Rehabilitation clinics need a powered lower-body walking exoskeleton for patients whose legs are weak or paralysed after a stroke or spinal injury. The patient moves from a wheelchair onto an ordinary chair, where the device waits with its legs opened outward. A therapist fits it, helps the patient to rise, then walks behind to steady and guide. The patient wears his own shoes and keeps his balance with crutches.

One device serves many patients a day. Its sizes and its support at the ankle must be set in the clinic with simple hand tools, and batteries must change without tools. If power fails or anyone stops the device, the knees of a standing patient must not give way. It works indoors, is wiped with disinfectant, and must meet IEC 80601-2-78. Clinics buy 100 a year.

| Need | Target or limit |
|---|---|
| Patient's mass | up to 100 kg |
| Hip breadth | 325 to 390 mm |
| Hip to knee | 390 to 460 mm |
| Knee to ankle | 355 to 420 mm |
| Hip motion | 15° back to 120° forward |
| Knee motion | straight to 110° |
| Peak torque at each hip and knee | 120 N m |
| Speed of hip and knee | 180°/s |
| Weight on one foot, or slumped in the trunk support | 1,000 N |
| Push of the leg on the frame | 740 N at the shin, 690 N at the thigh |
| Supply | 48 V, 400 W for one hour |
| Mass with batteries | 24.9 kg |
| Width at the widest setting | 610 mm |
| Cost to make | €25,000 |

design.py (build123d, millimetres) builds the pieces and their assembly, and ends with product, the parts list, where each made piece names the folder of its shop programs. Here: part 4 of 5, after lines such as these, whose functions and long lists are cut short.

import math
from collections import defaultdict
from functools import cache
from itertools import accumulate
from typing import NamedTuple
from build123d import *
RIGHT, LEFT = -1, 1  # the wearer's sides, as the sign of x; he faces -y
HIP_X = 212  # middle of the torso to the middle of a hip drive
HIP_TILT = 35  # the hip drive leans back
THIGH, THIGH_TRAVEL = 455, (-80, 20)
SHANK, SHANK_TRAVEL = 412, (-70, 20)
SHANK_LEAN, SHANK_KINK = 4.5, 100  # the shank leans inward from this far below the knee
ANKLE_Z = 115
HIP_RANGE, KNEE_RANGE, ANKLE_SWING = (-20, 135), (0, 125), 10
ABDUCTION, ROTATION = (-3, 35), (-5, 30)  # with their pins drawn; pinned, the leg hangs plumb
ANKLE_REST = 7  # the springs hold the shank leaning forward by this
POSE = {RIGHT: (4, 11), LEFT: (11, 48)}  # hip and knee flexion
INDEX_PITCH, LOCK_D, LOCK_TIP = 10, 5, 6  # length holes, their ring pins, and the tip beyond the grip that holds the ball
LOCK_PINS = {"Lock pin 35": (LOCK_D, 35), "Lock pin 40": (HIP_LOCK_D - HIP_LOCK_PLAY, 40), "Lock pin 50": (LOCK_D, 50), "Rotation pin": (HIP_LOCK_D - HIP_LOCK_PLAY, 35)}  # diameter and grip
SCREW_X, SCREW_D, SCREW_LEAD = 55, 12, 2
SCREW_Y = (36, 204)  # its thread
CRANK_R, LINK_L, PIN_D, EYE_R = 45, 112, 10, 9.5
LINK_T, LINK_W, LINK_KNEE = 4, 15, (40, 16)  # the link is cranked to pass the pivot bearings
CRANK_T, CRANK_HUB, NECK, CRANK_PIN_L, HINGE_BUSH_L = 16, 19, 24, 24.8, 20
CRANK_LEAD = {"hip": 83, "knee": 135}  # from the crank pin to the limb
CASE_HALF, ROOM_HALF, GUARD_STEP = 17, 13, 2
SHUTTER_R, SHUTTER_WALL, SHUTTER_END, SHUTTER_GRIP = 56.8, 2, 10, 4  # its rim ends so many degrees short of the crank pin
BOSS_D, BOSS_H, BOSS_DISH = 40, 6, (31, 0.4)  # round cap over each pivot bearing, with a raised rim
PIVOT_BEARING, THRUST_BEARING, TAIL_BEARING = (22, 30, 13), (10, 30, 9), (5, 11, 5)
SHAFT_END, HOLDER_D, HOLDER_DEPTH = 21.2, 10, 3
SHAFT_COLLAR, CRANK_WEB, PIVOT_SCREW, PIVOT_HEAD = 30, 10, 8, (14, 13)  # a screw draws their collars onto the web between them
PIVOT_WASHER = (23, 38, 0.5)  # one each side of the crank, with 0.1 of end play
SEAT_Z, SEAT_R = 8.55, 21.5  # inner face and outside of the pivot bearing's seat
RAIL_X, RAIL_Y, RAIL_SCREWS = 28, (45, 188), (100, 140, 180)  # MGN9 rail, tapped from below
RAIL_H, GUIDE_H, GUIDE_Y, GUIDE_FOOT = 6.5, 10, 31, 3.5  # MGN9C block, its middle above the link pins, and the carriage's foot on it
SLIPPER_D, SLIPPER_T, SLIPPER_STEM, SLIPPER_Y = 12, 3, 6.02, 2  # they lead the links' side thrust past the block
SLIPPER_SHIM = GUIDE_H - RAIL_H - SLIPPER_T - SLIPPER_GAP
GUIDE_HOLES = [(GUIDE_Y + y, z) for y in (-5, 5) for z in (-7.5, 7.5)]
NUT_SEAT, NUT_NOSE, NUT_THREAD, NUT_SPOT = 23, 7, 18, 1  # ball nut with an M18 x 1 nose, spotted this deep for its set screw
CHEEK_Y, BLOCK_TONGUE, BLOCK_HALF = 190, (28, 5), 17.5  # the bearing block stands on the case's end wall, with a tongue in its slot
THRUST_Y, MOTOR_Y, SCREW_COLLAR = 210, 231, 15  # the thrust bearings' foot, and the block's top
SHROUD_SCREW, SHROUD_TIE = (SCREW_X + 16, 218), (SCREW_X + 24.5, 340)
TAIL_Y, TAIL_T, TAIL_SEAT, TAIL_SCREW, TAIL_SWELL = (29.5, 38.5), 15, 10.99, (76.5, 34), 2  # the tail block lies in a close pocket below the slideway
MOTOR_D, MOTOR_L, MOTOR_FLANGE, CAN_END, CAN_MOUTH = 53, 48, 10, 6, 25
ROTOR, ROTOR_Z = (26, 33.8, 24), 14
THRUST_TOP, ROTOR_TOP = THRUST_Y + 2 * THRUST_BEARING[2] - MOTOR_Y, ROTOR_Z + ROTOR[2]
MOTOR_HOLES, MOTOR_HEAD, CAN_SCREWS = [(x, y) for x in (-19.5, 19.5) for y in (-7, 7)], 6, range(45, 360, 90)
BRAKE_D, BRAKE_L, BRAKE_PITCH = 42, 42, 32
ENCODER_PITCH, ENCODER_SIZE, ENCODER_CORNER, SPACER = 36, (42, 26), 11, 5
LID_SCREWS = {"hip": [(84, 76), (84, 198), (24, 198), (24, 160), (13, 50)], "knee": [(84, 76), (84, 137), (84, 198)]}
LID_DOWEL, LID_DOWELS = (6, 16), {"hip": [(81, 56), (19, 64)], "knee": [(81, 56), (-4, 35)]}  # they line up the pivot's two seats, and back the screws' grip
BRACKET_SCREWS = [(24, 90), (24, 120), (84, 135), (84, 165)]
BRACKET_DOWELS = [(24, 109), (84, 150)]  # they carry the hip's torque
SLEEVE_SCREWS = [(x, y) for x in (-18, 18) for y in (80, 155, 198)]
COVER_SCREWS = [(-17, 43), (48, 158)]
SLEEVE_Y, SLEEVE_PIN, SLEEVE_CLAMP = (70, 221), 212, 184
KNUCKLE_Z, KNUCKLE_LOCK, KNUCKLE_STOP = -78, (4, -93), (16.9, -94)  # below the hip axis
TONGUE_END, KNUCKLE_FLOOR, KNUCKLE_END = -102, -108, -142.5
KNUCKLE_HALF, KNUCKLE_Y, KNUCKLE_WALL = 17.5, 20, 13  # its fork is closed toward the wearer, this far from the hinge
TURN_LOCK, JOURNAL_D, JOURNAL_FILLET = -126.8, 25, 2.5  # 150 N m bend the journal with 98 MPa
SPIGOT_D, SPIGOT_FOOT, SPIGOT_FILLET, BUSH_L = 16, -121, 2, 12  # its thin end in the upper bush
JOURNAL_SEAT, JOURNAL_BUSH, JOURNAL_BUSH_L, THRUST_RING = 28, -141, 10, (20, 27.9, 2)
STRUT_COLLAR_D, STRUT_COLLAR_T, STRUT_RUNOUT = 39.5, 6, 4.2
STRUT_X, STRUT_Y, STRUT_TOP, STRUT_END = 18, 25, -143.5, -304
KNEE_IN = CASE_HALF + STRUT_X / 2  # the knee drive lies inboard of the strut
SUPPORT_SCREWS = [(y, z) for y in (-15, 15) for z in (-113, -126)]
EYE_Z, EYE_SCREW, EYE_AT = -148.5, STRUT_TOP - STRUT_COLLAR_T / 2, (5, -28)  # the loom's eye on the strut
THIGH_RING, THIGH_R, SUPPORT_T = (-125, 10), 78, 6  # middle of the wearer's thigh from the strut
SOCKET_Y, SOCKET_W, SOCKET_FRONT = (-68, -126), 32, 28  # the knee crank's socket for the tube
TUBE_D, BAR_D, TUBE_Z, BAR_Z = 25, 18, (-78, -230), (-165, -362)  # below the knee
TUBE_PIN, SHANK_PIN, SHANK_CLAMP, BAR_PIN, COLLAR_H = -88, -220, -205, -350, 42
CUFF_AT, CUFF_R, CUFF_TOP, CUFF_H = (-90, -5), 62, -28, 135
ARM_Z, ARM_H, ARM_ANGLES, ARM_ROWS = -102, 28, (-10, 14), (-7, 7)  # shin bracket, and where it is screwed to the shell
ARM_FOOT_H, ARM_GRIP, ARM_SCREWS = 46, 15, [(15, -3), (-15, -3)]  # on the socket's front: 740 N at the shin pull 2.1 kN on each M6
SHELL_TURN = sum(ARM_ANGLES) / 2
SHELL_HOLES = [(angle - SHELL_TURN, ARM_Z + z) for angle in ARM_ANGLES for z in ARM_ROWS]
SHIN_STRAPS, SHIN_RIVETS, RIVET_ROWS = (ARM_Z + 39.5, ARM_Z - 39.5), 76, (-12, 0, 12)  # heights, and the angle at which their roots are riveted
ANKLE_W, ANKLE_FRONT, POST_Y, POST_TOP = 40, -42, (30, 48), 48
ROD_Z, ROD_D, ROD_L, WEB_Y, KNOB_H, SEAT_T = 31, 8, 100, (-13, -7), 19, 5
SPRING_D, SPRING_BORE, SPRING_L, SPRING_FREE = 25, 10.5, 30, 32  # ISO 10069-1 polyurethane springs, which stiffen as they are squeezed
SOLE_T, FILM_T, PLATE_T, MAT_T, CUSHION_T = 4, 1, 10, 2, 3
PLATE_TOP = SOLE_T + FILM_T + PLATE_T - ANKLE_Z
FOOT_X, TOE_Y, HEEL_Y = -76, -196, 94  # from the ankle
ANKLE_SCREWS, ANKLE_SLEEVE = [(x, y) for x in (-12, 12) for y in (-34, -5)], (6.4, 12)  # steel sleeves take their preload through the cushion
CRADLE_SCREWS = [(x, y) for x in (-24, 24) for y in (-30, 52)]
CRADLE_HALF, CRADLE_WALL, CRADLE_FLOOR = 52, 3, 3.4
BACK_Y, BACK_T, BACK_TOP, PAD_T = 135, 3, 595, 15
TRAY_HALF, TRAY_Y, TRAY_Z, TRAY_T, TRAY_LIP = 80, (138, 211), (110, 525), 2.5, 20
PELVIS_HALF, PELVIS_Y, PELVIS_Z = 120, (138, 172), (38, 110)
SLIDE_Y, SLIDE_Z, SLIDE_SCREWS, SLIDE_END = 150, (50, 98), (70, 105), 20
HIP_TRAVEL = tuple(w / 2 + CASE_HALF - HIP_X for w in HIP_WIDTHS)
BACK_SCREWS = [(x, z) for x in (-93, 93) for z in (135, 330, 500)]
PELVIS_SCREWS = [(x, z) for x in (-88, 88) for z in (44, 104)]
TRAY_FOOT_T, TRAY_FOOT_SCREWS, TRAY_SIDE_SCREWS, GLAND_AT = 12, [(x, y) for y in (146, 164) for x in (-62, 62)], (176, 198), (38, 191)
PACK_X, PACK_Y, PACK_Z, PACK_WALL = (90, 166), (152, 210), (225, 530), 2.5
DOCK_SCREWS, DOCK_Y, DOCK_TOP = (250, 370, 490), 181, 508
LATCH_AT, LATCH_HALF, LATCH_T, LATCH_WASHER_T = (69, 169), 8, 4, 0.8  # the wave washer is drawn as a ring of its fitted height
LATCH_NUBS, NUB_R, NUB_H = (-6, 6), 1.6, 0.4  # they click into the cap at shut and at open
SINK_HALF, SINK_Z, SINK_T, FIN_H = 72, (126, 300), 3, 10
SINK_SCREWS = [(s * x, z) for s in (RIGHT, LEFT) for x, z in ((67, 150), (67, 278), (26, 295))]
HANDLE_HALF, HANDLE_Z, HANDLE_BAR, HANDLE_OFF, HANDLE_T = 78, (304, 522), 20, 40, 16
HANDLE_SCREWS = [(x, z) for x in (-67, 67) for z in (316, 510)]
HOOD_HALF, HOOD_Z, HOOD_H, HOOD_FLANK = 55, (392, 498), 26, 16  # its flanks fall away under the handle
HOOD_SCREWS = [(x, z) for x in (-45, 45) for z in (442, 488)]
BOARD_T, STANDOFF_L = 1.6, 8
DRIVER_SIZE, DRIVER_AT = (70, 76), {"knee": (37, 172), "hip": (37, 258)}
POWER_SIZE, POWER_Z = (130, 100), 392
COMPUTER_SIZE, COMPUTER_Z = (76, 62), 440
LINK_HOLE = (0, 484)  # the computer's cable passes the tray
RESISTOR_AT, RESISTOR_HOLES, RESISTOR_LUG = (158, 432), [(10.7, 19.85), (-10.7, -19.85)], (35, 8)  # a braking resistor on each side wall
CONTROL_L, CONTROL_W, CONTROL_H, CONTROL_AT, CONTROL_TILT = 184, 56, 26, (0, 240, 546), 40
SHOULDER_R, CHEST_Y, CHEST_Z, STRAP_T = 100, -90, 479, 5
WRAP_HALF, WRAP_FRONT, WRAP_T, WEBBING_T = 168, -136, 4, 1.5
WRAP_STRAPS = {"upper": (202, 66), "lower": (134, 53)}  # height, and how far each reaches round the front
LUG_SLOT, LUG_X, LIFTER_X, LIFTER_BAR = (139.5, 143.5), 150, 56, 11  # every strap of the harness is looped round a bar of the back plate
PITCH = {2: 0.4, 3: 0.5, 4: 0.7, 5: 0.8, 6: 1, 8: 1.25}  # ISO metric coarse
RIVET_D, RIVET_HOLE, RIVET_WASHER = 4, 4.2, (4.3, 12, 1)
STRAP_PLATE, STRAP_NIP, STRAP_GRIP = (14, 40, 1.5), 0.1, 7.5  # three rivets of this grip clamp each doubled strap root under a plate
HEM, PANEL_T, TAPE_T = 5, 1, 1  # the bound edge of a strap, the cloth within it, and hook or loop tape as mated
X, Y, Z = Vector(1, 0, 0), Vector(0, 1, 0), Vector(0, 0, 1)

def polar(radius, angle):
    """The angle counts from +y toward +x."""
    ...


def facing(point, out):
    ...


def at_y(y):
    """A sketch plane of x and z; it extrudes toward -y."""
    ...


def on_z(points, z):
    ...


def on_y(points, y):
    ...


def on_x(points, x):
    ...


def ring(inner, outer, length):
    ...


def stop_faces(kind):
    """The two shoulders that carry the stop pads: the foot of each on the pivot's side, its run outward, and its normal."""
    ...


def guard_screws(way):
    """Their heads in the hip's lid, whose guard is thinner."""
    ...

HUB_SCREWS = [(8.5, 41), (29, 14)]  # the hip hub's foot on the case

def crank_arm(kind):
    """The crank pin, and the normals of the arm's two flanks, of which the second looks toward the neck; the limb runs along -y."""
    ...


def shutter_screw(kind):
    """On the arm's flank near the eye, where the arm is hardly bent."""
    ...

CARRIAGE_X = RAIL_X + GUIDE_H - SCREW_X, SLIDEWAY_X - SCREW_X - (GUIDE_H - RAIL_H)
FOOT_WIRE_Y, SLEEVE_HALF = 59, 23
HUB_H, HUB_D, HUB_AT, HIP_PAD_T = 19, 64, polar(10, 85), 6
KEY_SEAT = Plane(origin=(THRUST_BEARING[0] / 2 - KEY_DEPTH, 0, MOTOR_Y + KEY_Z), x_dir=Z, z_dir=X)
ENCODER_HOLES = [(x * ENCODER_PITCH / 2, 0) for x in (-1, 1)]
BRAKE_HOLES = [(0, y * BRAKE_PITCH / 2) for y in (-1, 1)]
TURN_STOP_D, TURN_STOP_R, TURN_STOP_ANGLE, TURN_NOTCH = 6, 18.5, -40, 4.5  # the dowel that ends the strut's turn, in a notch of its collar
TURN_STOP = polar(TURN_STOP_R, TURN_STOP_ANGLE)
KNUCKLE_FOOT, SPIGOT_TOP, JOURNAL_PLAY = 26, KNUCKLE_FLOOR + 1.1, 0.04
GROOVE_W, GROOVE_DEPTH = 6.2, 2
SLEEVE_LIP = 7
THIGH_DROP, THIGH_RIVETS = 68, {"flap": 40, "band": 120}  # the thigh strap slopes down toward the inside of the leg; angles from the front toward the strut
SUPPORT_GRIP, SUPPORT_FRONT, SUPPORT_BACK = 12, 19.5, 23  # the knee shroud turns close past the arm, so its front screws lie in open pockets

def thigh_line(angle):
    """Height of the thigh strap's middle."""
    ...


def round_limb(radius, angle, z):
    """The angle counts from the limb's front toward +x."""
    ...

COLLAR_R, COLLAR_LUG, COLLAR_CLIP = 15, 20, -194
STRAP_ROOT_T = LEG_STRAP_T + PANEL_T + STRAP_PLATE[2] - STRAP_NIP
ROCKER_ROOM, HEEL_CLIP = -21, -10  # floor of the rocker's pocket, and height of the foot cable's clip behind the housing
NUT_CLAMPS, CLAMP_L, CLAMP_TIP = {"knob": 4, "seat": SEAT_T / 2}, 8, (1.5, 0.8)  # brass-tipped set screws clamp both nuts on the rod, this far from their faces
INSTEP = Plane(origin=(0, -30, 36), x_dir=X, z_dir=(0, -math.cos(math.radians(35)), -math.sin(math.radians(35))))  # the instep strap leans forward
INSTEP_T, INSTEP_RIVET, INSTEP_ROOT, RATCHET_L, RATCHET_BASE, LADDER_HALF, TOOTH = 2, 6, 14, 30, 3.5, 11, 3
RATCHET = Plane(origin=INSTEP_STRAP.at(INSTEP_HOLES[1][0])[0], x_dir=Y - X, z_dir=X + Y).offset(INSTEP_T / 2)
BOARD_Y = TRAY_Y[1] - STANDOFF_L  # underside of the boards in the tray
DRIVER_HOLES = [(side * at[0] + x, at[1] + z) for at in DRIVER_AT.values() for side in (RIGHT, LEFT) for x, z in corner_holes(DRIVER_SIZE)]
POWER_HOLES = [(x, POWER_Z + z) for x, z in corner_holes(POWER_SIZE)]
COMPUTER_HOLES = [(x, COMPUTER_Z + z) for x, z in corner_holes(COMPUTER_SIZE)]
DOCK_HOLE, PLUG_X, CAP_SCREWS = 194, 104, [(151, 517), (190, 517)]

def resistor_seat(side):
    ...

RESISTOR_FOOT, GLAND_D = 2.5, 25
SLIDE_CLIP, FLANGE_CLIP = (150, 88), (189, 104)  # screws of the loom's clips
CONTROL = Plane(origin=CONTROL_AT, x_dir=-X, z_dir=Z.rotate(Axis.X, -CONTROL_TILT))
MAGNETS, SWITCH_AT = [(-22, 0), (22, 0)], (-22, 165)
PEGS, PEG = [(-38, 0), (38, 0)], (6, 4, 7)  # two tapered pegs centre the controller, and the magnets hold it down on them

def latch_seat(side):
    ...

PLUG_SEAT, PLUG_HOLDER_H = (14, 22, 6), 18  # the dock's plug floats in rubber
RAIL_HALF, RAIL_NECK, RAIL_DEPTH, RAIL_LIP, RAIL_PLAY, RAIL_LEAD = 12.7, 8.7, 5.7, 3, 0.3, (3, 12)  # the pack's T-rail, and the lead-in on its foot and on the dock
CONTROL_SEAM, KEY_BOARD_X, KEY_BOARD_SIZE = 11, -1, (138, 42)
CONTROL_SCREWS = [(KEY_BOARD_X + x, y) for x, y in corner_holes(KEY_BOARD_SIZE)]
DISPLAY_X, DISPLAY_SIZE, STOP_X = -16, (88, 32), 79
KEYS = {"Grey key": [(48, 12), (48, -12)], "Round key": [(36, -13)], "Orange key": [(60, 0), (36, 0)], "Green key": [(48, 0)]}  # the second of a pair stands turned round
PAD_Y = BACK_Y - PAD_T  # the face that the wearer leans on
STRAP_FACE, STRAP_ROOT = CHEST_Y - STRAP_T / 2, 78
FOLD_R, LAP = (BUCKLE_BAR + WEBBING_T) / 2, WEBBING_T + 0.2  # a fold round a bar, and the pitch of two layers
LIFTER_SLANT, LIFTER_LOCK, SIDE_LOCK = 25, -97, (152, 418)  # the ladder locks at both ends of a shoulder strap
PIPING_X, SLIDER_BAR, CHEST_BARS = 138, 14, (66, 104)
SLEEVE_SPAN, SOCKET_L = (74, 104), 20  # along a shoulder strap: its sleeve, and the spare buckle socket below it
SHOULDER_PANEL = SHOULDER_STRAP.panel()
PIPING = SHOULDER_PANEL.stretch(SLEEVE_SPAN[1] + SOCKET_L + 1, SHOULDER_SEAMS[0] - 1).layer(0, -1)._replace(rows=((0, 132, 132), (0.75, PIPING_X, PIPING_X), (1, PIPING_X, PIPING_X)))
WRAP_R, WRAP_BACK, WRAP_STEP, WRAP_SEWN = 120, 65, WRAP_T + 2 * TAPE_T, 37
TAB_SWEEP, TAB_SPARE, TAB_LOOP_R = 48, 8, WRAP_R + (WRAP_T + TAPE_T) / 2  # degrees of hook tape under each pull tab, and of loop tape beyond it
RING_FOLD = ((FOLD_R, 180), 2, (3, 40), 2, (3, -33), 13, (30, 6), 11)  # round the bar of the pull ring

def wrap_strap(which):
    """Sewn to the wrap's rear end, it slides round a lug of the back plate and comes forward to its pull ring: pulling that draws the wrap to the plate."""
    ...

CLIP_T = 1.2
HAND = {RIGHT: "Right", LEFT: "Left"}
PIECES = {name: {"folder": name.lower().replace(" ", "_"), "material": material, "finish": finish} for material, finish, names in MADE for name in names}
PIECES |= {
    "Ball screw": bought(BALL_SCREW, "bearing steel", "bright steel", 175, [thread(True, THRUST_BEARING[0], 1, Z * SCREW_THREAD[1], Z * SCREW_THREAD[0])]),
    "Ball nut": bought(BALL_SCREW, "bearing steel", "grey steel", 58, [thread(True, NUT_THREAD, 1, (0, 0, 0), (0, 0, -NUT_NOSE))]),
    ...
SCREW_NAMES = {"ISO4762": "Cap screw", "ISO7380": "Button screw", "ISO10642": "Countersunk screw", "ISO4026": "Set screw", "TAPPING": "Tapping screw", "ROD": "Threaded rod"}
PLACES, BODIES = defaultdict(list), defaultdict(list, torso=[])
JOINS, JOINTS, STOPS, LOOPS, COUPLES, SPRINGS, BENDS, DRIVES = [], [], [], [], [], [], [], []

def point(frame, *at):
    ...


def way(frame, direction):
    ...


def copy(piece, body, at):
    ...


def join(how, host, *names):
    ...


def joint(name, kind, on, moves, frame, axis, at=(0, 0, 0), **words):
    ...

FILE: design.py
def stops(name, ends, *between):
    STOPS.extend({"joint": name, "at": end, "between": list(between)} for end in ends)


class Bench:
    """The steps that build one group."""

    def __init__(self, name):
        self.name, self.steps = name, []

    def step(self, names, frame=Location(), side=None, travel=30, **words):
        self.steps.append({"put": list(names), **({"from": way(frame, side), "travel": travel} if side is not None else {}), **words})

    def put(self, piece, body, at, side=Z, travel=30, **words):
        """One copy, which comes from that side of its own frame."""
        self.step([name := copy(piece, body, at)], at, side if self.steps else None, travel, **words)
        return name

    def many(self, piece, body, frame, points, out, travel=20):
        self.step(names := [copy(piece, body, frame * facing(p, out)) for p in points], frame, out, travel)
        return names

    def screws(self, standard, d, length, body, frame, points, out, sunk_by=2):
        # Machine screws go in with medium thread locker; only those that depend on it are listed as glued
        size = f"{'' if standard == 'TAPPING' else 'M'}{d}x{length}"
        PIECES[piece := f"{SCREW_NAMES[standard]} {size}"] = {"bought": f"{standard} {size}", "finish": "blackened steel"}
        return self.many(piece, body, frame, points, out, length + sunk_by)

    def dowel(self, d, length, host, body, frame, tip, out):
        PIECES[piece := f"Dowel {d}x{length}"] = {"bought": f"ISO2338 {d}x{length}"}
        name = self.many(piece, body, frame, [tip], out, length + 2)[0]
        join("press", host, name)
        return name

    def rivets(self, grip, body, frame, points, out):
        PIECES[piece := f"Rivet {RIVET_D}x{grip:g}"] = {"bought": f"RIVET {RIVET_D}x{grip:g}", "finish": "blackened steel"}
        return self.many(piece, body, frame, points, out, grip + 4)

    def strap_root(self, body, frame, radius, angle, z):
        """A plate and its rivets, on a strap round a shell of that radius."""
        seat = frame * Location(Plane(origin=round_limb(radius + STRAP_ROOT_T, angle, z), x_dir=round_limb(1, angle + 90, 0), z_dir=round_limb(1, angle, 0)))
        self.put("Strap plate", body, seat * Pos(0, 0, -STRAP_PLATE[2]), Z, 8)
        self.rivets(STRAP_GRIP, body, seat, [(0, row, 0) for row in RIVET_ROWS], Z)

    def tapes(self, body, at, *pieces):
        """Hook and loop tapes, mated."""
        self.step(names := [copy(piece, body, at) for piece in pieces], in_place="wound")
        return names

    def bearing(self, piece, inner, outer, at, side, travel):
        self.step(rings := [copy(f"{piece} inner", inner, at), copy(f"{piece} outer", outer, at)], at, side, travel)
        return rings

    def group(self, other, frame, side, travel):
        self.steps.append({"group": other.name, "steps": other.steps})
        self.step([f"@{other.name}"], frame, side if len(self.steps) > 1 else None, travel)

    def lock(self, name, piece, body, frame, at, out, ring=-Z, catch=None):
        """A ring pin on a slide of its own; gives what must move before the joint that it locks."""
        seat = frame * Location(Plane(origin=at, x_dir=out.cross(ring), z_dir=out))
        length = LOCK_PINS[piece][1] + LOCK_TIP
        pin = self.put(piece, f"{name} pin", seat, Z, length + 2)
        joint(f"{name} lock", "slide", body, f"{name} pin", seat, Z, range=[0, length + 1], comes_out=True, **({"holds_by": [pin, catch]} if catch else {}))
        return {f"{name} lock": length + 1}


def leg_frames(side, torso):
    """Hip drive, thigh, knee drive, upper shank, shank tube and foot."""
    hip, knee = POSE[side]
    centre = torso * Pos(side * HIP_X, 0, 0)
    thigh = centre * Rot(-hip, 0, 0)
    pivot = thigh * Pos(-side * KNEE_IN, 0, -THIGH)
    shank = pivot * Rot(knee, 0, 0)
    tube = shank * Pos(0, 0, -SHANK_KINK) * Rot(0, side * SHANK_LEAN, 0) * Pos(0, 0, SHANK_KINK)
    foot = tube * Pos(0, 0, -SHANK) * Rot(0, -side * SHANK_LEAN, 0) * Rot(-ANKLE_REST, 0, 0)
    return {"hip": centre * Rot(-HIP_TILT, 0, 0) * Location(Plane.YZ), "thigh": thigh, "knee": pivot * Location(Plane(origin=(0, 0, 0), x_dir=-Y, z_dir=-X)), "shank": shank, "tube": tube, "foot": foot}


TORSO = Pos(0, 0, ANKLE_Z - leg_frames(RIGHT, Location())["foot"].position.Z)
FRAMES = {side: leg_frames(side, TORSO) for side in HAND}
NAMED = {}  # copies and frames that the wiring needs


def encoder(bench, body, face):
    """An encoder board on two spacers, with its chip toward the face and its plug toward +y."""
    bench.many("Short spacer", body, face, on_z(ENCODER_HOLES, 0), Z)
    top = SPACER + BOARD_T
    name = bench.put("Encoder board", body, face * Pos(0, 0, top) * Rot(0, 180, 0), -Z)
    bench.screws("ISO7380", 3, 12, body, face, on_z(ENCODER_HOLES, top), Z)
    return name


def screw_axis(frame):
    return frame * Pos(SCREW_X, 0, 0) * Rot(-90, 0, 0)


def build_spindle(name, frame, case, stroke):
    """Ball screw, carriage, guide and bearings; gives the bench and the screw."""
    bench, slide, rotor, axis = Bench(f"{name} spindle"), f"{name} carriage", f"{name} rotor", screw_axis(frame)
    at = frame * Pos(SCREW_X, stroke, 0)
    carriage = bench.put("Carriage", slide, at)
    for x, out in zip(CARRIAGE_X, (-X, X)):
        bench.many("Slipper shim", slide, at, [(x, SLIPPER_Y, 0)], out)
        join("press", carriage, *bench.many("Slipper", slide, at, [Vector(x, SLIPPER_Y) + out * SLIPPER_SHIM], out))
    bench.step([copy("Guide rail", case, frame), copy("Guide block", slide, frame * Pos(0, stroke, 0))], frame, -X)
    bench.screws("ISO7380", 3, 6, slide, at, on_x(GUIDE_HOLES, CARRIAGE_X[0] + GUIDE_FOOT), X)
    screw, nut = copy("Ball screw", rotor, axis), copy("Ball nut", slide, axis * Pos(0, 0, stroke + NUT_SEAT))
    bench.step([screw, nut], axis, Z, 160)
    grub = bench.screws("ISO4026", 4, 6, slide, at, [(NUT_THREAD / 2 - NUT_SPOT + 6, NUT_SEAT - NUT_NOSE / 2, 0)], X)[0]
    join("glue", carriage, nut, grub)  # thread locker
    housing = bench.put("Bearing block", case, axis * Pos(0, 0, MOTOR_Y), Z, 90)
    for k in range(2):  # back to back; the motor's 4.86 kN leave them a static safety of 2.65
        inner, outer = bench.bearing("Thrust bearing", rotor, case, axis * Pos(0, 0, THRUST_Y + k * THRUST_BEARING[2]), Z, 80)
        join("press", screw, inner)  # a push fit, clamped by the lock nut
        join("press", housing, outer)  # a push fit, clamped by the motor flange
    inner, outer = bench.bearing("Tail bearing", rotor, case, axis * Pos(0, 0, SCREW_Y[0] - TAIL_BEARING[2]), -Z, 10)
    tail = bench.put("Tail block", case, frame, -Y, 40)
    join("press", screw, inner)  # a push fit, in which the screw's end floats
    join("press", tail, outer)
    joint(slide, "slide", case, slide, at, Y)
    joint(rotor, "hinge", case, rotor, axis, Z, Z * THRUST_Y)
    COUPLES.append({"follows": rotor, "drive": slide, "ratio": -360 / SCREW_LEAD, "between": [screw, nut], "unit": True})
    return bench, screw


def build_motor(bench, kind, side, case, screw):
    """Flange, motor, brake and encoder, on the end of the ball screw."""
    name = f"{HAND[side].lower()} {kind}"
    rotor, axis = f"{name} rotor", screw_axis(FRAMES[side][kind])
    top = axis * Pos(0, 0, MOTOR_Y)
    face = top * Rot(0, 0, 90 - 90 * side)  # the motor's socket looks toward the loom
    bench.put("Thrust shim", case, top * Pos(0, 0, THRUST_TOP), Z, 65)
    bench.put("Motor flange", case, face, Z, 65)
    bench.screws("ISO4762", 4, 40, case, face, on_z(MOTOR_HOLES, MOTOR_HEAD), Z)
    join("press", screw, bench.put("Rotor key", rotor, axis * Location(KEY_SEAT), Z, 10))
    group = Bench(f"{name} motor")
    can = group.put("Motor can", case, face)
    motor, magnets = copy("Motor", case, face), copy("Motor rotor", rotor, top * Pos(0, 0, ROTOR_Z))
    group.step([motor, magnets], face, -Z, 45)
    join("glue", can, motor)
    join("glue", magnets, group.put("Rotor hub", rotor, top, -Z, 45))
    bench.group(group, face, Z, 65)
    for angle in CAN_SCREWS:
        bench.screws("ISO7380", 3, 6, case, face, [polar(MOTOR_D / 2, angle) + Z * MOTOR_FLANGE / 2], polar(1, angle))
    join("glue", screw, bench.put("Lock nut", rotor, top * Pos(0, 0, ROTOR_TOP)))  # thread locker
    NAMED[name, "motor"] = motor, face
    rear = face * Pos(0, 0, MOTOR_L) * Rot(0, 0, 90 - 90 * side)
    brake, disc = copy("Brake", case, rear), copy("Brake disc", rotor, rear)
    bench.step([brake, disc], rear, Z)
    join("clamp", disc, screw)
    bench.screws("ISO4762", 3, 40, case, rear, on_z(BRAKE_HOLES, BRAKE_L - 8), Z)
    NAMED[name, "brake"] = brake, rear
    rear = face * Pos(0, 0, MOTOR_L + BRAKE_L)
    join("glue", disc, bench.put("Encoder magnet", rotor, rear * Pos(0, 0, 0.5)))
    NAMED[name, "motor encoder"] = encoder(bench, case, rear)
    # The drivers hold the motor to 0.48 and 1.72 N m, which is 1.36 and 4.86 kN at the screw, and the joint to these ratings.
    # The crank gives the rated torque from -11 to 103 degrees at the hip and from 6 to 120 at the knee, and the peak from -17 to 120 and from 0 to 125.
    DRIVES.append({"joint": name, "by": [motor, magnets], "rated": 40, "peak": 120, "speed": 180, "brake": True})


def build_drive(kind, side, case, limb):
    """One drive, from its case to its lid; gives the bench, the case and the crank."""
    name, hand, frame = f"{HAND[side].lower()} {kind}", HAND[side], FRAMES[side][kind]
    bench, lid = Bench(f"{name} drive"), side if kind == "hip" else -side
    out, flexion = Z * lid, POSE[side][kind == "knee"]
    angle = 180 + flexion - HIP_TILT * (kind == "hip")
    pin = polar(CRANK_R, angle - CRANK_LEAD[kind])
    stroke = pin.Y + math.sqrt(LINK_L**2 - (SCREW_X - pin.X) ** 2)
    lie = frame * Pos(pin) * Rot(0, 0, math.degrees(math.atan2(stroke - pin.Y, SCREW_X - pin.X)))

    def wall(place, piece, face):
        """The case or the lid, with its bearing pressed in."""
        host = place.put(f"{hand} {kind} {piece}", case, frame)
        join("press", host, *place.many("Pivot bearing", case, frame, [Z * face * (SEAT_Z + PIVOT_BEARING[2])], Z * -face))
        return host

    shell = wall(bench, "case", -lid)
    for at in on_z(LID_DOWELS[kind], lid * (CASE_HALF - LID_DOWEL[1])):
        bench.dowel(*LID_DOWEL, shell, case, frame, at, out)
    for (foot, run, normal), along in zip(stop_faces(kind), (58, 21 if kind == "hip" else 34)):
        join("glue", shell, bench.put("Stop pad", case, frame * Location(Plane(origin=foot + run * along, x_dir=run, z_dir=normal)), Z, 8))
    bench.many("Pivot washer", case, frame, [out * -SEAT_Z], out, 45)
    group = Bench(f"{name} crank")
    crank = group.put(f"{hand} {kind} crank", limb, arm := frame * Rot(0, 0, 180 - angle))
    nose = frame * Rot(0, 90 + 90 * side, 0)  # its z points to the encoder
    shaft = group.put("Pivot shaft", limb, nose)
    join("press", crank, shaft, group.put("Pivot stub", limb, nose * Rot(0, 180, 0)), group.put("Crank pin", limb, frame * Pos(pin)))
    join("glue", shaft, *group.screws("ISO4762", PIVOT_SCREW, 25, limb, nose, [Z * -PIVOT_HEAD[1]], -Z, 10))  # thread locker
    flank = crank_arm(kind)[2]
    group.put(f"{kind.capitalize()} shutter", limb, arm, flank)
    group.screws("ISO7380", 3, 10, limb, arm, [shutter_screw(kind) + flank * SHUTTER_GRIP], flank, 35)
    join("glue", shaft, holder := group.put("Magnet holder", limb, nose * Pos(0, 0, SHAFT_END - HOLDER_DEPTH)))
    join("glue", holder, group.put("Encoder magnet", limb, nose * Pos(0, 0, CASE_HALF + BOSS_H + 0.5)))
    if kind == "hip":
        join("press", crank, *group.many("Hinge bush", limb, FRAMES[side]["thigh"], [(0, -HINGE_BUSH_L / 2, KNUCKLE_Z)], Y, 30))
    works = Bench(f"{name} works")  # crank, links and spindle are joined in the open, and go into the case as one

    def link(face):
        place, at = Bench(f"{name} link {face}"), lie * Pos(0, 0, face * (CRANK_T / 2 + 0.2 + LINK_T / 2) - LINK_T / 2)
        join("press", place.put("Link", f"{name} links", at), *place.many("Link bush", f"{name} links", at, [(0, 0, 0), (LINK_L, 0, 0)], Z))
        return place

    spindle, screw = build_spindle(name, frame, case, stroke)
    for unit in (link(-lid), group, spindle, link(lid)):
        works.group(unit, frame, out, 45)
    bench.group(works, frame, out, 50)
    bench.screws("ISO7380", 4, 8, case, frame, [(RAIL_X - 4, y, 0) for y in RAIL_SCREWS], -X)
    bench.screws("ISO4762", 4, 22, case, frame, [(*TAIL_SCREW, lid * TAIL_T / 2)], out)
    build_motor(bench, kind, side, case, screw)
    bench.many("Pivot washer", case, frame, [out * (SEAT_Z - PIVOT_WASHER[2])], out)
    wall(group := Bench(f"{name} lid"), "lid", lid)
    bench.group(group, frame, out, 30)
    bench.screws("ISO10642", 4, 12, case, frame, on_z(LID_SCREWS[kind], lid * CASE_HALF), out)
    if kind == "hip":
        bench.screws("ISO10642", 2, 8, case, frame, guard_screws(lid), out)
    NAMED[name, "joint encoder"] = encoder(bench, case, nose * Pos(0, 0, CASE_HALF + BOSS_H))
    joint(name, "hinge", case, limb, frame, -Z, range=[a - flexion for a in (HIP_RANGE if kind == "hip" else KNEE_RANGE)])
    joint(f"{name} links", "hinge", limb, f"{name} links", lie, Z)
    LOOPS.append({"between": [f"{name} links", f"{name} carriage"], "at": point(frame, SCREW_X, stroke, 0), "axis": way(frame, Z)})
    return bench, shell, crank


def build_foot(side, body):
    frame, hand, bench = FRAMES[side]["foot"], HAND[side], Bench(body)

    def layer(piece, low, thickness, out):
        """A flat piece, turned over for the right foot."""
        return bench.put(piece, body, frame * Pos(0, 0, low + thickness * (side == RIGHT)) * Rot(0, 90 - 90 * side, 0), out * side)

    def riveted(seat, at, out, grip):
        group.many("Rivet washer", body, seat, [at], out)
        group.rivets(grip + RIVET_WASHER[2], body, seat, [at + out * RIVET_WASHER[2]], out)

    under = PLATE_TOP - PLATE_T
    plate = bench.put(f"{hand} footplate", body, frame * Pos(0, 0, under))
    bench.put("Ankle cushion", body, frame * Pos(0, 0, PLATE_TOP))
    bench.many("Ankle sleeve", body, frame, on_z(ANKLE_SCREWS, PLATE_TOP), Z)
    housing = bench.put(f"{hand} ankle housing", body, frame)
    bench.screws("ISO10642", 6, 25, body, frame, on_z(ANKLE_SCREWS, under), -Z)
    film = bench.put(f"{hand} foot sensor", body, frame * Pos(0, 0, under - FILM_T), -Z)
    join("glue", plate, film, layer("Foot mat", PLATE_TOP, MAT_T, Z))
    join("glue", film, layer("Sole", -ANKLE_Z, SOLE_T, -Z))
    shoe = frame * Pos(side * FOOT_X, 0, PLATE_TOP)
    group, instep = Bench(f"{body} binding"), shoe * Location(INSTEP) * Rot(0, 90 - 90 * side, 0)
    strap, seat = group.put("Instep strap", body, instep), instep * Location(RATCHET)
    group.put("Ratchet buckle", body, seat)
    riveted(seat, Z * -INSTEP_T, -Z, INSTEP_T + 1)
    join("sew", strap, group.put("Instep pad", body, instep, -Y))
    group.put("Heel cradle", body, shoe, -Z, 90)
    group.put("Ladder strap", body, instep, None, in_place="threaded")
    for out in (X, -X):
        riveted(instep, out * (CRADLE_HALF + INSTEP_T) + Y * INSTEP_RIVET, out, INSTEP_T + CRADLE_WALL)
    bench.group(group, shoe, X * -side, 120)
    bench.screws("ISO10642", 4, 10, body, shoe, on_z(CRADLE_SCREWS, CRADLE_FLOOR), Z)
    NAMED[hand, "foot sensor"], NAMED[hand, "footplate"] = film, plate
    return bench, housing


def build_lower_shank(side, body):
    """Strut, rocker, springs and foot."""
    frames, hand, leg = FRAMES[side], HAND[side], HAND[side].lower()
    bench, foot, frame = Bench(body), f"{leg} foot", frames["foot"]
    rocker = bench.put(f"{hand} ankle rocker", body, frame)
    join("press", rocker, *bench.many("Hinge bush", body, frame, [(-HINGE_BUSH_L / 2, 0, 0)], X, 30))
    strut = bench.put("Shank strut", body, frames["tube"] * Rot(0, 0, 90 - 90 * side), Z, 40)
    join("glue", rocker, strut)
    bench.dowel(4, 26, rocker, body, frames["tube"], (0, -13, BAR_PIN), Y)
    # Knob and seat squeeze the springs by 0 to 4 mm each, which sets the ankle from 4 to 11 N m a degree (50 to 105 N m at its stop);
    # one in and the other out sets the rest angle.
    nuts = {"knob": (WEB_Y[0], -Y), "seat": (WEB_Y[1], Y)}
    springs = {nut: bench.many("Ankle spring", body, frame, [(0, y, ROD_Z)], out, 40)[0] for nut, (y, out) in nuts.items()}

    def adjuster(place, nut):
        (y, out), name = nuts[nut], f"{leg} ankle {nut}"
        face, turns = Vector(0, y, ROD_Z) + out * SPRING_L, 360 * (SPRING_FREE - SPRING_L) / PITCH[ROD_D]
        seat = frame * Location(Plane(origin=face, x_dir=X, z_dir=out))
        place.step([copy(f"Ankle {nut}", name, seat)], frame, out, 12)
        clamps = [place.many("Clamp screw", name, seat, [up * ROD_D / 2 + Z * NUT_CLAMPS[nut]], up, 12)[0] for up in ((Y,) if nut == "knob" else (-Y, Y))]
        SPRINGS.append({"copy": springs[nut], "from": [body, point(frame, 0, y, ROD_Z)], "to": [name, point(frame, face)]})
        joint(name, "screw", foot, name, frame, -out, face, pitch=PITCH[ROD_D], range=[-turns, turns], holds_by=[clamps[0], rod])

    rod = f"Threaded rod M{ROD_D}x{ROD_L}-{list(HAND).index(side) + 1}"
    adjuster(bench, "seat")
    group, housing = build_foot(side, foot)
    bench.group(group, frame, -Z, 90)
    join("glue", housing, *bench.screws("ROD", ROD_D, ROD_L, foot, frame, [(0, POST_Y[1], ROD_Z)], Y))  # thread locker
    adjuster(bench, "knob")
    bench.dowel(PIN_D, ANKLE_W, housing, foot, frame, (-side * ANKLE_W / 2, 0, 0), X * side)
    joint(f"{leg} ankle", "hinge", body, foot, frame, -X, range=(swing := [-ANKLE_SWING, ANKLE_SWING]))
    stops(f"{leg} ankle", swing, rocker, housing)
    return bench, strut, rocker


def build_cuff(side, body):
    """Shin shell, bracket, straps and pad."""
    bench, shank = Bench(f"{body} cuff"), FRAMES[side]["shank"]
    cuff = shank * Pos(side * CUFF_AT[0], CUFF_AT[1], 0) * Rot(0, 0, side * SHELL_TURN)
    shell = bench.put("Shin shell", body, cuff)
    bench.put(f"{HAND[side]} shin bracket", body, shank, -Y)
    for angle, z in SHELL_HOLES:
        bench.screws("ISO7380", 5, 10, body, cuff, [round_limb(CUFF_R - 3.18, angle, z)], round_limb(-1, angle, 0))
    for z in SHIN_STRAPS:
        seat = cuff * Pos(0, 0, z) * Rot(0, 90 - 90 * side, 0)
        hooks, loops = bench.tapes(body, seat, "Shin hook band", "Shin loop tape")
        join("glue", shell, hooks)
        strap = bench.put("Shin strap", body, seat, None, in_place="wound")
        join("sew", strap, loops, bench.put("Shin strap panel", body, seat, None, in_place="wound"))
        bench.strap_root(body, seat, CUFF_R, SHIN_RIVETS, 0)
    join("glue", shell, bench.put("Shin pad", body, cuff, None, in_place="wound"))
    return bench


def fit_thigh_cuff(leg, side, body):
    """Support, flap, rear band and strap; the pad goes in over the screws."""
    bench, hand, thigh = Bench(f"{body} cuff"), HAND[side], FRAMES[side]["thigh"]
    middle = thigh * Pos(side * THIGH_RING[0], THIGH_RING[1], 0)
    seat = middle * Rot(0, 90 - 90 * side, 0)

    def cloth(place, piece):
        return place.put(f"{hand} thigh {piece}", body, seat, None, in_place="wound")

    support = bench.put(f"{hand} thigh support", body, thigh)
    roots = [cloth(bench, piece) for piece in THIGH_RIVETS]
    *hooks, loops = bench.tapes(body, seat, f"{hand} flap hook tape", f"{hand} band hook tape", f"{hand} thigh loop tape")
    for root, tape, angle in zip(roots, hooks, THIGH_RIVETS.values()):
        join("sew", root, tape)
        bench.strap_root(body, middle, THIGH_R, side * angle, thigh_line(angle))
    join("sew", cloth(bench, "strap"), loops, cloth(bench, "panel"))
    leg.group(bench, thigh, X * -side, 30)
    leg.screws("ISO7380", 5, 20, body, thigh, on_x(SUPPORT_SCREWS, -side * (KNUCKLE_HALF + SUPPORT_GRIP)), X * -side, 30)
    join("glue", support, cloth(leg, "pad"))

def build_leg(side):
    """The thigh from the knuckle down, with knee drive, shank and foot; gives the bench and the knuckle."""
    frames, hand, leg = FRAMES[side], HAND[side], HAND[side].lower()
    thigh, knee, shank, tube = frames["thigh"], frames["knee"], frames["shank"], frames["tube"]
    knuckle_body, strut_body, case, upper, lower = (f"{leg} {name}" for name in ("knuckle", "thigh strut", "thigh", "shank", "lower shank"))
    about = Rot(0, 0, 90 - 90 * side)  # pieces that both legs share stand turned round on the right
    bench, _, crank = build_drive("knee", side, case, upper)
    bench.put("Thigh sleeve", case, lid := knee * Rot(0, 90 + 90 * side, 0) * Pos(0, 0, CASE_HALF))
    bench.screws("ISO4762", 4, 20, case, lid, on_z(SLEEVE_SCREWS, SLEEVE_LIP), Z)

    pipe = bench.put("Shank tube", upper, tube * about, -Z, 55)
    bench.dowel(4, 28, crank, upper, tube, (0, SOCKET_W / 2 - 28, TUBE_PIN), Y)
    collar = bench.put("Shank collar", upper, tube * about, -Z, 40)
    join("glue", pipe, crank, collar)
    bench.group(build_cuff(side, upper), shank, -Y, 200)
    bench.screws("ISO4762", 6, 25, upper, shank, [(side * x, -SOCKET_FRONT - ARM_GRIP, ARM_Z + z) for z, x in ARM_SCREWS], -Y)

    group, strut, _ = build_lower_shank(side, lower)
    bench.group(group, tube, -Z, 80)
    clamp = bench.screws("ISO4026", 6, 12, upper, tube * about, [(GROOVE_DEPTH - BAR_D / 2 - 12, 0, SHANK_CLAMP)], -X)[0]
    unlock = bench.lock(f"{leg} shank length", "Lock pin 35", upper, tube, (-side * COLLAR_LUG, 0, SHANK_PIN), X * -side)
    joint(f"{leg} shank length", "slide", upper, lower, tube, -Z, (0, 0, SHANK_PIN), range=list(SHANK_TRAVEL), after=unlock, holds_by=[clamp, strut])
    stops(f"{leg} shank length", SHANK_TRAVEL, strut, clamp)

    group = Bench(knuckle_body)
    knuckle = group.put("Knuckle", knuckle_body, thigh * about)
    join("press", knuckle, group.put("Strut bush", knuckle_body, thigh * Pos(0, 0, KNUCKLE_FLOOR), Z, 60))
    group.put("Thrust ring", knuckle_body, thigh * Pos(0, 0, SPIGOT_FOOT), -Z)
    join("press", knuckle, group.put("Journal bush", knuckle_body, thigh * Pos(0, 0, JOURNAL_BUSH), -Z))
    dowel = group.dowel(TURN_STOP_D, 14, knuckle, knuckle_body, thigh, (side * TURN_STOP.X, TURN_STOP.Y, KNUCKLE_END + 9), -Z)
    strut = group.put("Thigh strut", strut_body, thigh * about, -Z, 45)
    group.put("Strut washer", strut_body, thigh * Pos(0, 0, SPIGOT_TOP), Z, 50)
    join("glue", strut, *group.screws("ISO10642", 5, 10, strut_body, thigh, [(0, 0, SPIGOT_TOP + 3.5)], Z))  # thread locker
    unlock = group.lock(f"{leg} rotation", "Rotation pin", knuckle_body, thigh, (side * KNUCKLE_HALF, 0, TURN_LOCK), X * side, Y)
    joint(f"{leg} rotation", "hinge", knuckle_body, strut_body, thigh, Z * side, (0, 0, TURN_LOCK), range=list(ROTATION), after=unlock)
    stops(f"{leg} rotation", ROTATION, strut, dowel)
    NAMED[hand, "abduction stop"] = group.dowel(8, 2 * KNUCKLE_Y, knuckle, knuckle_body, thigh * about, (KNUCKLE_STOP[0], -KNUCKLE_Y, KNUCKLE_STOP[1]), Y)
    bench.group(group, thigh, Z, 150)
    clamp = bench.screws("ISO4026", 6, 10, case, lid, [(0, SLEEVE_CLAMP, STRUT_X - GROOVE_DEPTH + 10)], Z)[0]
    unlock = bench.lock(f"{leg} thigh length", "Lock pin 50", case, thigh, (0, SLEEVE_HALF, SLEEVE_PIN - THIGH), Y)
    NAMED[hand, "thigh pin"] = bench.steps.pop()  # it goes in after the knee's shroud
    joint(f"{leg} thigh length", "slide", strut_body, case, thigh, -Z, (0, 0, SLEEVE_PIN - THIGH), range=list(THIGH_TRAVEL), after=unlock, holds_by=[clamp, strut])
    stops(f"{leg} thigh length", THIGH_TRAVEL, clamp, strut)
    return bench, knuckle


def build_side(side):
    """Hip drive, bracket and leg."""
    frames, hand, leg = FRAMES[side], HAND[side], HAND[side].lower()
    case, crank_body, knuckle_body = f"{leg} hip case", f"{leg} hip crank", f"{leg} knuckle"
    bench, shell, crank = build_drive("hip", side, case, crank_body)
    for at in on_z(BRACKET_DOWELS, side * 11):
        bench.dowel(5, 35, shell, case, frames["hip"], at, Z * -side)
    NAMED[hand, "bracket"] = bench.put(f"{hand} hip bracket", case, TORSO, X * -side)
    bench.screws("ISO10642", 4, 45, case, frames["hip"], on_z(BRACKET_SCREWS, side * CASE_HALF), Z * side)
    group, knuckle = build_leg(side)
    bench.group(group, frames["thigh"], -Z, 50)
    bench.dowel(PIN_D, 2 * KNUCKLE_Y, knuckle, knuckle_body, frames["thigh"], (0, -KNUCKLE_Y, KNUCKLE_Z), Y)
    unlock = bench.lock(f"{leg} abduction", "Lock pin 40", knuckle_body, frames["thigh"], (side * KNUCKLE_LOCK[0], KNUCKLE_Y, KNUCKLE_LOCK[1]), Y, catch=knuckle)  # its sprung ball catches behind the far cheek
    joint(f"{leg} abduction", "hinge", crank_body, knuckle_body, frames["thigh"], Y * -side, (0, 0, KNUCKLE_Z), range=list(ABDUCTION), after=unlock)
    stops(f"{leg} abduction", ABDUCTION[:1], NAMED[hand, "abduction stop"], crank)
    stops(f"{leg} abduction", ABDUCTION[1:], knuckle, crank)
    NAMED[hand, "leg built"] = bench.steps[-1]["put"][0]
    close_side(bench, side)
    return bench


def build_pack(side):
    body, frame = f"{HAND[side].lower()} pack", TORSO * Pos(0, DOCK_Y, 0) * Rot(0, 0, 90 - 90 * side)
    bench = Bench(body)
    case = bench.put("Pack case", body, frame)
    cells = bench.put("Cell block", body, frame, -X, 80)
    group = Bench(f"{body} lid")
    lid = group.put("Pack lid", body, frame)
    join("glue", lid, plug := group.put("Pack plug", body, frame * Pos(PLUG_X, 0, PACK_Z[0]), -Z))
    bench.group(group, frame, -X, 30)
    join("glue", case, cells, lid)
    NAMED[HAND[side], "pack"] = frame, plug, cells
    return bench, lid


def build_controller():
    bench, frame = Bench("controller"), TORSO * Location(CONTROL)
    deck = frame * Pos(0, 0, CONTROL_SEAM + BOARD_T)
    back = bench.put("Controller back", "torso", frame)
    join("glue", back, *(magnets := bench.many("Cradle magnet", "torso", frame, on_z(MAGNETS, 3), -Z)))
    keys = bench.put("Key board", "torso", frame * Pos(KEY_BOARD_X, 0, CONTROL_SEAM))
    join("solder", keys, bench.put("Display", "torso", deck * Pos(DISPLAY_X, 0, 0)))
    for piece, places in KEYS.items():
        join("solder", keys, *[bench.put(piece, "torso", deck * Location(at, 180 * k)) for k, at in enumerate(places)])
    join("glue", back, bench.put("Coiled cord", "torso", TORSO, CONTROL.z_dir))
    group = Bench("controller front")
    group.put("Controller front", "torso", frame)
    group.put("Stop button", "torso", frame * Pos(STOP_X, 0, CONTROL_H))
    group.put("Button nut", "torso", frame * Pos(STOP_X, 0, CONTROL_H - 4) * Rot(0, 0, 30), -Z)
    bench.group(group, frame, Z, 30)
    bench.screws("TAPPING", 2.9, 13, "torso", frame, on_z(CONTROL_SCREWS, 6.5), -Z)
    return bench, magnets


def build_spine(bench):
    """Tray, pelvis beam, boards, heat sink, handle and docks."""
    rear, body = TRAY_Y[1], "torso"
    NAMED["beam"] = bench.put("Pelvis beam", body, TORSO)
    bench.put("Tray foot", body, TORSO)
    bench.screws("ISO7380", 6, 20, body, TORSO, on_z(TRAY_FOOT_SCREWS, TRAY_Z[0] + TRAY_FOOT_T), Z)
    group = Bench("tray")
    tray = group.put("Spine tray", body, TORSO)
    join("press", tray, *group.many("Standoff", body, TORSO, on_y(DRIVER_HOLES + POWER_HOLES, rear), -Y))
    join("press", tray, *group.many("Standoff", body, TORSO, on_y(COMPUTER_HOLES, rear - TRAY_T), Y))
    nuts = [(4, on_y(BACK_SCREWS, TRAY_Y[0] + TRAY_T), Y), (4, on_y(SINK_SCREWS, rear - TRAY_T), -Y), (3, on_y(HOOD_SCREWS, rear - TRAY_T), -Y)]
    for d, places, out in nuts + [(4, [(side * (TRAY_HALF - TRAY_T), DOCK_Y, z) for z in DOCK_SCREWS], X * -side) for side in HAND]:
        join("press", tray, *group.many(f"Clinch nut M{d}", body, TORSO, places, out, 5))
    group.many("Grommet", body, TORSO, on_y([LINK_HOLE], rear - TRAY_T), Y)
    group.put("Heat sink", body, TORSO, Y)
    group.screws("ISO7380", 4, 8, body, TORSO, on_y(SINK_SCREWS, rear + SINK_T), Y)
    inward, outward = TORSO * Location(at_y(BOARD_Y)), TORSO * Location(Plane(origin=(0, rear, 0), x_dir=-X, z_dir=Y))
    for kind, (x, z) in DRIVER_AT.items():
        for side in HAND:
            join("glue", tray, group.put("Gap pad", body, inward * Pos(side * x, z - 17, TRAY_T - STANDOFF_L), Z, 80))  # it sticks by its own tack
            NAMED[f"{HAND[side].lower()} {kind}", "driver"] = group.put("Driver board", body, inward * Pos(side * x, z, 0), Z, 80)
    group.put("Power board", body, inward * Pos(0, POWER_Z, 0), Z, 80)
    group.screws("ISO7380", 3, 6, body, inward, on_z(DRIVER_HOLES + POWER_HOLES, BOARD_T), Z)
    for side in HAND:
        wall = TORSO * Location(resistor_seat(side))
        NAMED[HAND[side], "resistor"] = group.put("Braking resistor", body, wall), wall
        group.screws("ISO7380", 3, 10, body, wall, on_z(RESISTOR_HOLES, -TRAY_T), -Z)
        group.step([copy("Resistor nut", body, wall * Pos(*at, RESISTOR_FOOT)) for at in RESISTOR_HOLES], wall, Z)
    group.put("Computer board", body, outward * Pos(0, COMPUTER_Z, STANDOFF_L - TRAY_T))
    group.screws("ISO7380", 3, 6, body, outward, on_z(COMPUTER_HOLES, STANDOFF_L - TRAY_T + BOARD_T), Z)
    group.many("Handle spacer", body, TORSO, on_y(HANDLE_SCREWS, rear), Y)
    group.put("Handle", body, TORSO, Y)
    group.screws("ISO4762", 6, 60, body, TORSO, on_y(HANDLE_SCREWS, rear + HANDLE_OFF + HANDLE_T - 7), Y)
    group.many("Handle nut", body, TORSO, on_y(HANDLE_SCREWS, rear - TRAY_T), -Y)
    for side in HAND:
        frame = TORSO * Pos(0, DOCK_Y, 0) * Rot(0, 0, 90 - 90 * side)
        NAMED[HAND[side], "dock"] = dock = group.put("Pack dock", body, frame, X)
        group.screws("ISO10642", 4, 10, body, frame, [(PACK_X[0] - RAIL_DEPTH - RAIL_PLAY, 0, z) for z in DOCK_SCREWS], X)
        seat = group.put("Plug seat", body, frame * Pos(PLUG_X, 0, PACK_Z[0] - PLUG_SEAT[2]))
        join("glue", seat, dock, group.put("Dock plug", body, frame * Pos(PLUG_X, 0, PACK_Z[0])))
    bench.group(group, TORSO, Z, 30)
    for side in HAND:
        bench.screws("ISO7380", 4, 10, body, TORSO, [(side * TRAY_HALF, y, TRAY_Z[0] + 7) for y in TRAY_SIDE_SCREWS], X * side)
    return outward


def close_side(bench, side):
    """Clips, covers and shrouds, once the loom lies."""
    frames, hand, leg = FRAMES[side], HAND[side], HAND[side].lower()
    case, loom = f"{leg} hip case", Z * -side
    clips = {
        "slide": ("Loom clip", case, TORSO, (side * SLIDE_CLIP[0], PELVIS_Y[1], SLIDE_CLIP[1]), X * side, Y),
        "flange": ("Leg clip", case, TORSO, (side * FLANGE_CLIP[0], FLANGE_CLIP[1], SLIDE_Z[1] - 0.05), X * -side, Z),
        "collar": ("Foot clip", f"{leg} shank", frames["tube"], (-side * COLLAR_LUG, 0, COLLAR_CLIP), Y, X * -side),
        "heel": ("Foot clip", f"{leg} foot", frames["foot"], (0, POST_Y[1], HEEL_CLIP), X * -side, Y),
    }
    for name, (piece, body, frame, at, toward, out) in clips.items():
        seat = frame * Location(Plane(origin=at, x_dir=toward, z_dir=out))
        NAMED[hand, name] = bench.put(piece, body, seat, Z, 14), seat
        bench.screws("ISO7380", 3 if piece == "Foot clip" else 4, 8, body, seat, [(0, 0, 2 * CLIP_T)], Z)
    NAMED[hand, "cover"] = bench.put(f"{hand} knee cover", f"{leg} thigh", frames["knee"], loom)
    for at, length in zip(COVER_SCREWS, (16, 10)):
        bench.screws("ISO7380", 3, length, f"{leg} thigh", frames["knee"], on_z([at], -side * (CASE_HALF + 6)), loom, 14)
    hub = bench.put(f"{hand} hip hub", case, frames["hip"], loom)
    bench.screws("ISO7380", 3, 8, case, frames["hip"], on_z(HUB_SCREWS, -side * (CASE_HALF + 4)), loom, 18)
    join("glue", hub, *bench.many("Hip pad", case, frames["hip"], [HUB_AT + loom * (CASE_HALF + HUB_H)], loom))  # hook-and-loop tape over the hub's screws
    for kind, body, outer in (("hip", case, side), ("knee", f"{leg} thigh", -side)):
        for face, out in (("inner", -outer), ("outer", outer)):
            bench.put(f"{hand} {kind} {face} shroud", body, frames[kind], Z * out + X * 0.2 * (kind == "knee"), 36)
            bench.screws("ISO7380", 3, 8, body, frames[kind], [(*SHROUD_SCREW, out * (BLOCK_HALF + 3))], Z * out, 18)
        bench.screws("TAPPING", 2.9, 13, body, frames[kind], [(*SHROUD_TIE, 5)], Z, 18)
    bench.steps.append(NAMED[hand, "thigh pin"])
    thigh, knuckle, strut = frames["thigh"], f"{leg} knuckle", f"{leg} thigh strut"
    NAMED[hand, "eye"] = bench.put(f"{hand} loom eye", strut, thigh, X * side, 14)
    bench.screws("ISO7380", 3, 10, strut, thigh, [(side * (STRUT_COLLAR_D / 2 + 3), 0, EYE_SCREW)], X * side)
    fit_thigh_cuff(bench, side, knuckle)


def close_spine(bench, outward):
    body = "torso"
    group = Bench("top cap")
    cap = group.put("Top cap", body, TORSO)
    cradle = TORSO * Location(CONTROL)
    join("glue", cap, *(magnets := group.many("Cradle magnet", body, cradle, on_z(MAGNETS, -3), Z)))
    latches = [(side * LATCH_AT[0], LATCH_AT[1], PACK_Z[1]) for side in HAND]
    join("press", cap, *(inserts := group.many("Latch insert", body, TORSO, latches, Z)))  # melted in
    group.put("Power button", body, TORSO * Pos(*SWITCH_AT, PACK_Z[1]))
    group.put("Button nut", body, TORSO * Pos(*SWITCH_AT, TRAY_Z[1] - 2), -Z)
    bench.group(group, TORSO, Z, 30)
    for side in HAND:
        bench.screws("TAPPING", 2.9, 9.5, body, TORSO, on_x(CAP_SCREWS, side * TRAY_HALF), X * side)
    NAMED["plate"] = bench.put("Back plate", body, TORSO, -Y)
    bench.screws("ISO7380", 4, 8, body, TORSO, on_y(BACK_SCREWS, BACK_Y), -Y)
    bench.screws("ISO7380", 5, 16, body, TORSO, on_y(PELVIS_SCREWS, BACK_Y), -Y)
    for side, insert in zip(HAND, inserts):
        pack, lid = build_pack(side)
        bench.group(pack, TORSO, Z, 310)
        name, seat = f"{HAND[side].lower()} latch", TORSO * latch_seat(side)
        latch = bench.put("Pack latch", name, seat)
        washer = bench.put("Latch washer", body, seat * Pos(0, 0, LATCH_T))
        join("glue", insert, *bench.screws("ISO7380", 4, 12, body, seat, [(0, 0, LATCH_T + LATCH_WASHER_T)], Z))  # thread locker
        joint(name, "turn-slide", body, name, seat, Z, range={"slide": [0, NUB_H], "turn": [0, 180]}, after={f"{name}.slide": NUB_H}, holds_by=[washer, latch])  # its nubs lift it against the washer
        BENDS.append([washer, latch])
        stops(f"{name}.turn", [0, 180], latch, cap)
        joint(pack.name, "slide", body, pack.name, seat, Z, (PACK_X[0] - LATCH_AT[0], 0, -100), range=[0, PACK_Z[1] - PACK_Z[0]], comes_out=True, holds_by="hand", after={f"{name}.turn": 180})
        stops(pack.name, [0], lid, NAMED[HAND[side], "dock"])
    controller, others = build_controller()
    bench.group(controller, TORSO, None, 0)
    bench.steps[-1]["path"] = [way(TORSO, CONTROL.z_dir * (PEG[2] + 1)), way(TORSO, X * 200)]
    for magnet, other in zip(magnets, others):
        join("magnet", magnet, other)
    bench.put("Hood", body, outward, Z, 70)
    bench.screws("ISO7380", 3, 20, body, outward, on_z(HOOD_SCREWS, HOOD_FLANK), Z)


def dress(bench):
    """Pads, shoulder straps and wrap; they are drawn stiff as worn, though they give way to a raised thigh."""
    body, front = "torso", TORSO * Location(at_y(PAD_Y))
    over = Rot(0, 180, 0)
    foam = bench.put("Back foam", body, TORSO * Location(at_y(BACK_Y)))
    join("glue", NAMED["plate"], foam)  # hook-and-loop tape: the pad peels off the back plate's screws
    cover = bench.put("Back cover", body, front * Pos(0, 0, -1))
    join("glue", foam, cover)
    join("sew", cover, flap := bench.put("Seat flap", body, front))
    join("sew", flap, bench.put("Flap loop", body, front * Pos(0, 0, 4)))
    join("sew", cover, *[bench.put(piece, body, front) for piece in ("Back binding", "Sacral pad", "Lumbar pad")])
    for piece in ("Bolster", "Side pad"):
        join("sew", cover, bench.put(piece, body, front), bench.put(piece, body, front * Pos(0, 0, STRAP_T) * over, -Z))
    plate, edgewise, sliders = NAMED["plate"], Rot(90, 0, 0), {}

    def threaded(piece, at, *eyes, bars=()):
        """Webbing that is sewn to each of these, and wound round the bar of each lock or of the back plate."""
        join("sew", name := bench.put(piece, body, at, None, in_place="threaded"), *eyes)
        join("tie", name, *bars)
        return name

    def on_chest(x, z, along):
        return TORSO * Location(Plane(origin=(x, STRAP_FACE, z), x_dir=along, z_dir=-Y))

    for side, hand in HAND.items():
        across = TORSO * Location(Plane.YZ)
        strap = bench.put(f"{hand} shoulder strap", body, across, -X)
        panel, sleeve, cord = (bench.put(f"{hand} {piece}", body, across, Y - X) for piece in ("shoulder panel", "shoulder sleeve", "piping"))
        spot, run = SHOULDER_PANEL.at(SLEEVE_SPAN[1] + SOCKET_L / 2 + 0.5)
        seat = Plane(origin=spot + Z * side * PIPING.rows[0][1], x_dir=run, z_dir=run.cross(Z)).offset(PANEL_T / 2 - STRAP_NIP)
        join("sew", panel, strap, sleeve, cord, bench.put("Shoulder socket", body, across * Location(seat)))
        sliders[side] = bench.put("Strap slider", body, on_chest(side * PIPING_X, CHEST_Z, X * -side), Y * side, 36)  # from below; the lock tab then keeps it on
        join("clamp", cord, sliders[side])
        top = TORSO * Pos(side * LIFTER_X, BACK_Y + BACK_T / 2, BACK_TOP) * Rot(0, 0, 90 + side * LIFTER_SLANT)
        for seat, piece, at in ((top * Pos(LIFTER_LOCK, 0, 0), "Lifter strap", top * edgewise), (on_chest(side * SIDE_LOCK[0], SIDE_LOCK[1], -Z), f"{hand} side webbing", across)):
            lock = bench.put("Ladder lock", body, seat)
            join("sew", panel, threaded("Lock tab", seat * edgewise, lock))
            threaded(piece, at, bars=[plate, lock])
    seat = on_chest(CHEST_BARS[0], CHEST_Z, -X)
    bench.step(halves := [copy("Chest plug", body, seat), copy("Chest buckle", body, seat)], seat, Z)
    threaded("Chest strap", seat := on_chest(0, CHEST_Z, X) * edgewise, sliders[RIGHT], bars=halves[:1])
    threaded("Chest loop", seat, sliders[LEFT], halves[1])
    inner = bench.put("Inner wrap", body, TORSO, None, in_place="wound")
    hooks, loops = bench.tapes(body, TORSO, "Wrap hook tape", "Wrap loop tape")
    outer, panel = (bench.put(piece, body, TORSO, None, in_place="wound") for piece in ("Outer wrap", "Wrap panel"))
    join("sew", inner, hooks)
    join("sew", outer, loops, panel)
    for which, (z, reach) in WRAP_STRAPS.items():
        band = wrap_strap(which)
        tip, run = band.at(sum(band.lengths[: -len(RING_FOLD)]))
        for side, wrap in zip(HAND, (panel, inner)):
            frame = TORSO * Pos(0, 0, z) * Rot(0, 90 - 90 * side, 0)
            dee = bench.put("D-ring", body, frame * Location(Plane(origin=tip, x_dir=run, z_dir=Z.cross(run)).offset(FOLD_R)))
            loops, hooks = bench.tapes(body, frame * Pos(WRAP_HALF - WRAP_R, WRAP_FRONT + WRAP_R) * Rot(0, 0, TAB_SWEEP - reach), "Tab loop tape", "Tab hook tape")
            join("sew", panel, loops)
            threaded(f"{which.capitalize()} wrap strap", frame, wrap, hooks, dee, bars=[plate])


def build():
    bench = Bench("exoskeleton")
    outward = build_spine(bench)
    for side, hand in HAND.items():
        bench.group(build_side(side), TORSO, X * side, 110)
        places, name = [(side * x, sum(SLIDE_Z) / 2) for x in SLIDE_SCREWS], f"{hand.lower()} hip width"
        washers = bench.many("Slide washer", "torso", TORSO, on_y(places, PELVIS_Y[1]), Y)
        screws = bench.screws("ISO7380", 8, 35, "torso", TORSO, on_y(places, PELVIS_Y[1] + 1.6), Y)
        joint(name, "slide", "torso", f"{hand.lower()} hip case", TORSO, X * side, (places[0][0], SLIDE_Y, places[0][1]), range=list(HIP_TRAVEL), holds_by=[washers[0], NAMED[hand, "bracket"]])
        for end, screw in zip(HIP_TRAVEL, reversed(screws)):
            stops(name, [end], NAMED[hand, "bracket"], screw)
    NAMED["legs on"] = screws[-1]
    NAMED["glands"] = dict(zip(HAND, bench.many("Gland", "torso", TORSO, [(side * GLAND_AT[0], GLAND_AT[1], TRAY_Z[0]) for side in HAND], -Z)))
    close_spine(bench, outward)
    dress(bench)
    return bench.steps


def depth(body):
    """How many joints lie between the torso and that body."""
    return next((1 + depth(j["on"]) for j in JOINTS if j["moves"] == body), 0)


def copies(piece, shape):
    return [at * shape for at in PLACES[piece]]


# ================================================================ wiring
# Rails: two 48 V packs, each with its protection board, a 15 A fuse and an ideal diode, feed the power board. A soft-starting solid-state switch
# for each leg gives +48V (a 10 A time-lag fuse a driver; its motor takes 5 A without end, 18 A for a second). Above 57.7 V a chopper puts the
# leg's 6.8 ohm braking resistor across it (490 W, behind a 2.5 A time-lag fuse). The power button gives ON (48 V, 1 A), from which each driver gets 3.3 V, the stop loop 12 V and
# the computer 5 V, 0.5 A each. Each motor hangs on its driver's bridge, and each brake on two switches behind a 0.5 A fuse; the encoders
# (RS-422) and the foot sensor reach that driver in screened cables. All of these run in the leg's loom.
# Stop button and watchdog both clear the computer's latch, which opens the legs' switches. On a second path the stop loop (coiled cord,
# computer link) or the latch cuts SAFE (48 V, from ON), which feeds all gate drivers and holds one switch of each brake shut: the brakes
# fall in within 50 ms, whatever the bus and the firmware do. The power board's monitor reports each pack's volts, amps and temperature over CAN,
# and opens the legs' switches and SAFE if a chopper stays on for a second. There is no fan.
COLOURS = "red black white yellow green blue orange violet".split()
THIN, THICK = "AWG26 silicone", "AWG18 silicone"


def end(name, by, frame, at, out, row=None, **words):
    return {"on": name, "by": by, "at": point(frame, at), "out": way(frame, out), **({"row": way(frame, row)} if row else {}), **words}


def socket(board_copy, ref, **words):
    return {"board": board_copy, "ref": ref, **words}


def hold(frame, at, along, **words):
    return {"at": point(frame, at), "along": way(frame, along), **words}


def lead(frame, *points):
    return [point(frame, at) for at in points]


def pin_to_pin(nets, start, finish, size=THIN, amps=0.1, first=1):
    return [[net, f"{start}.{first + k}", f"{finish}.{k + 1}", f"{size} {COLOURS[k]}", amps] for k, net in enumerate(nets.split())]


def screened(kind, d, nets, start, finish, first, drain):
    """The screen's drain wire is earthed on that pin of the driver's plug; at an encoder it joins the ground core, at the foot it has a pin of its own."""
    cores = [[net, str(first + k), str(k + 1), COLOURS[k], 0.03] for k, net in enumerate(nets.split())]
    earth = next((core[2] for core in cores if core[0] == "GND"), str(len(cores) + 1))
    return {"kind": f"{kind} screened robot cable with drain wire", "d": d, "from": start, "to": finish, "cores": [*cores, ["GND", str(drain), earth, "grey", 0.01]]}
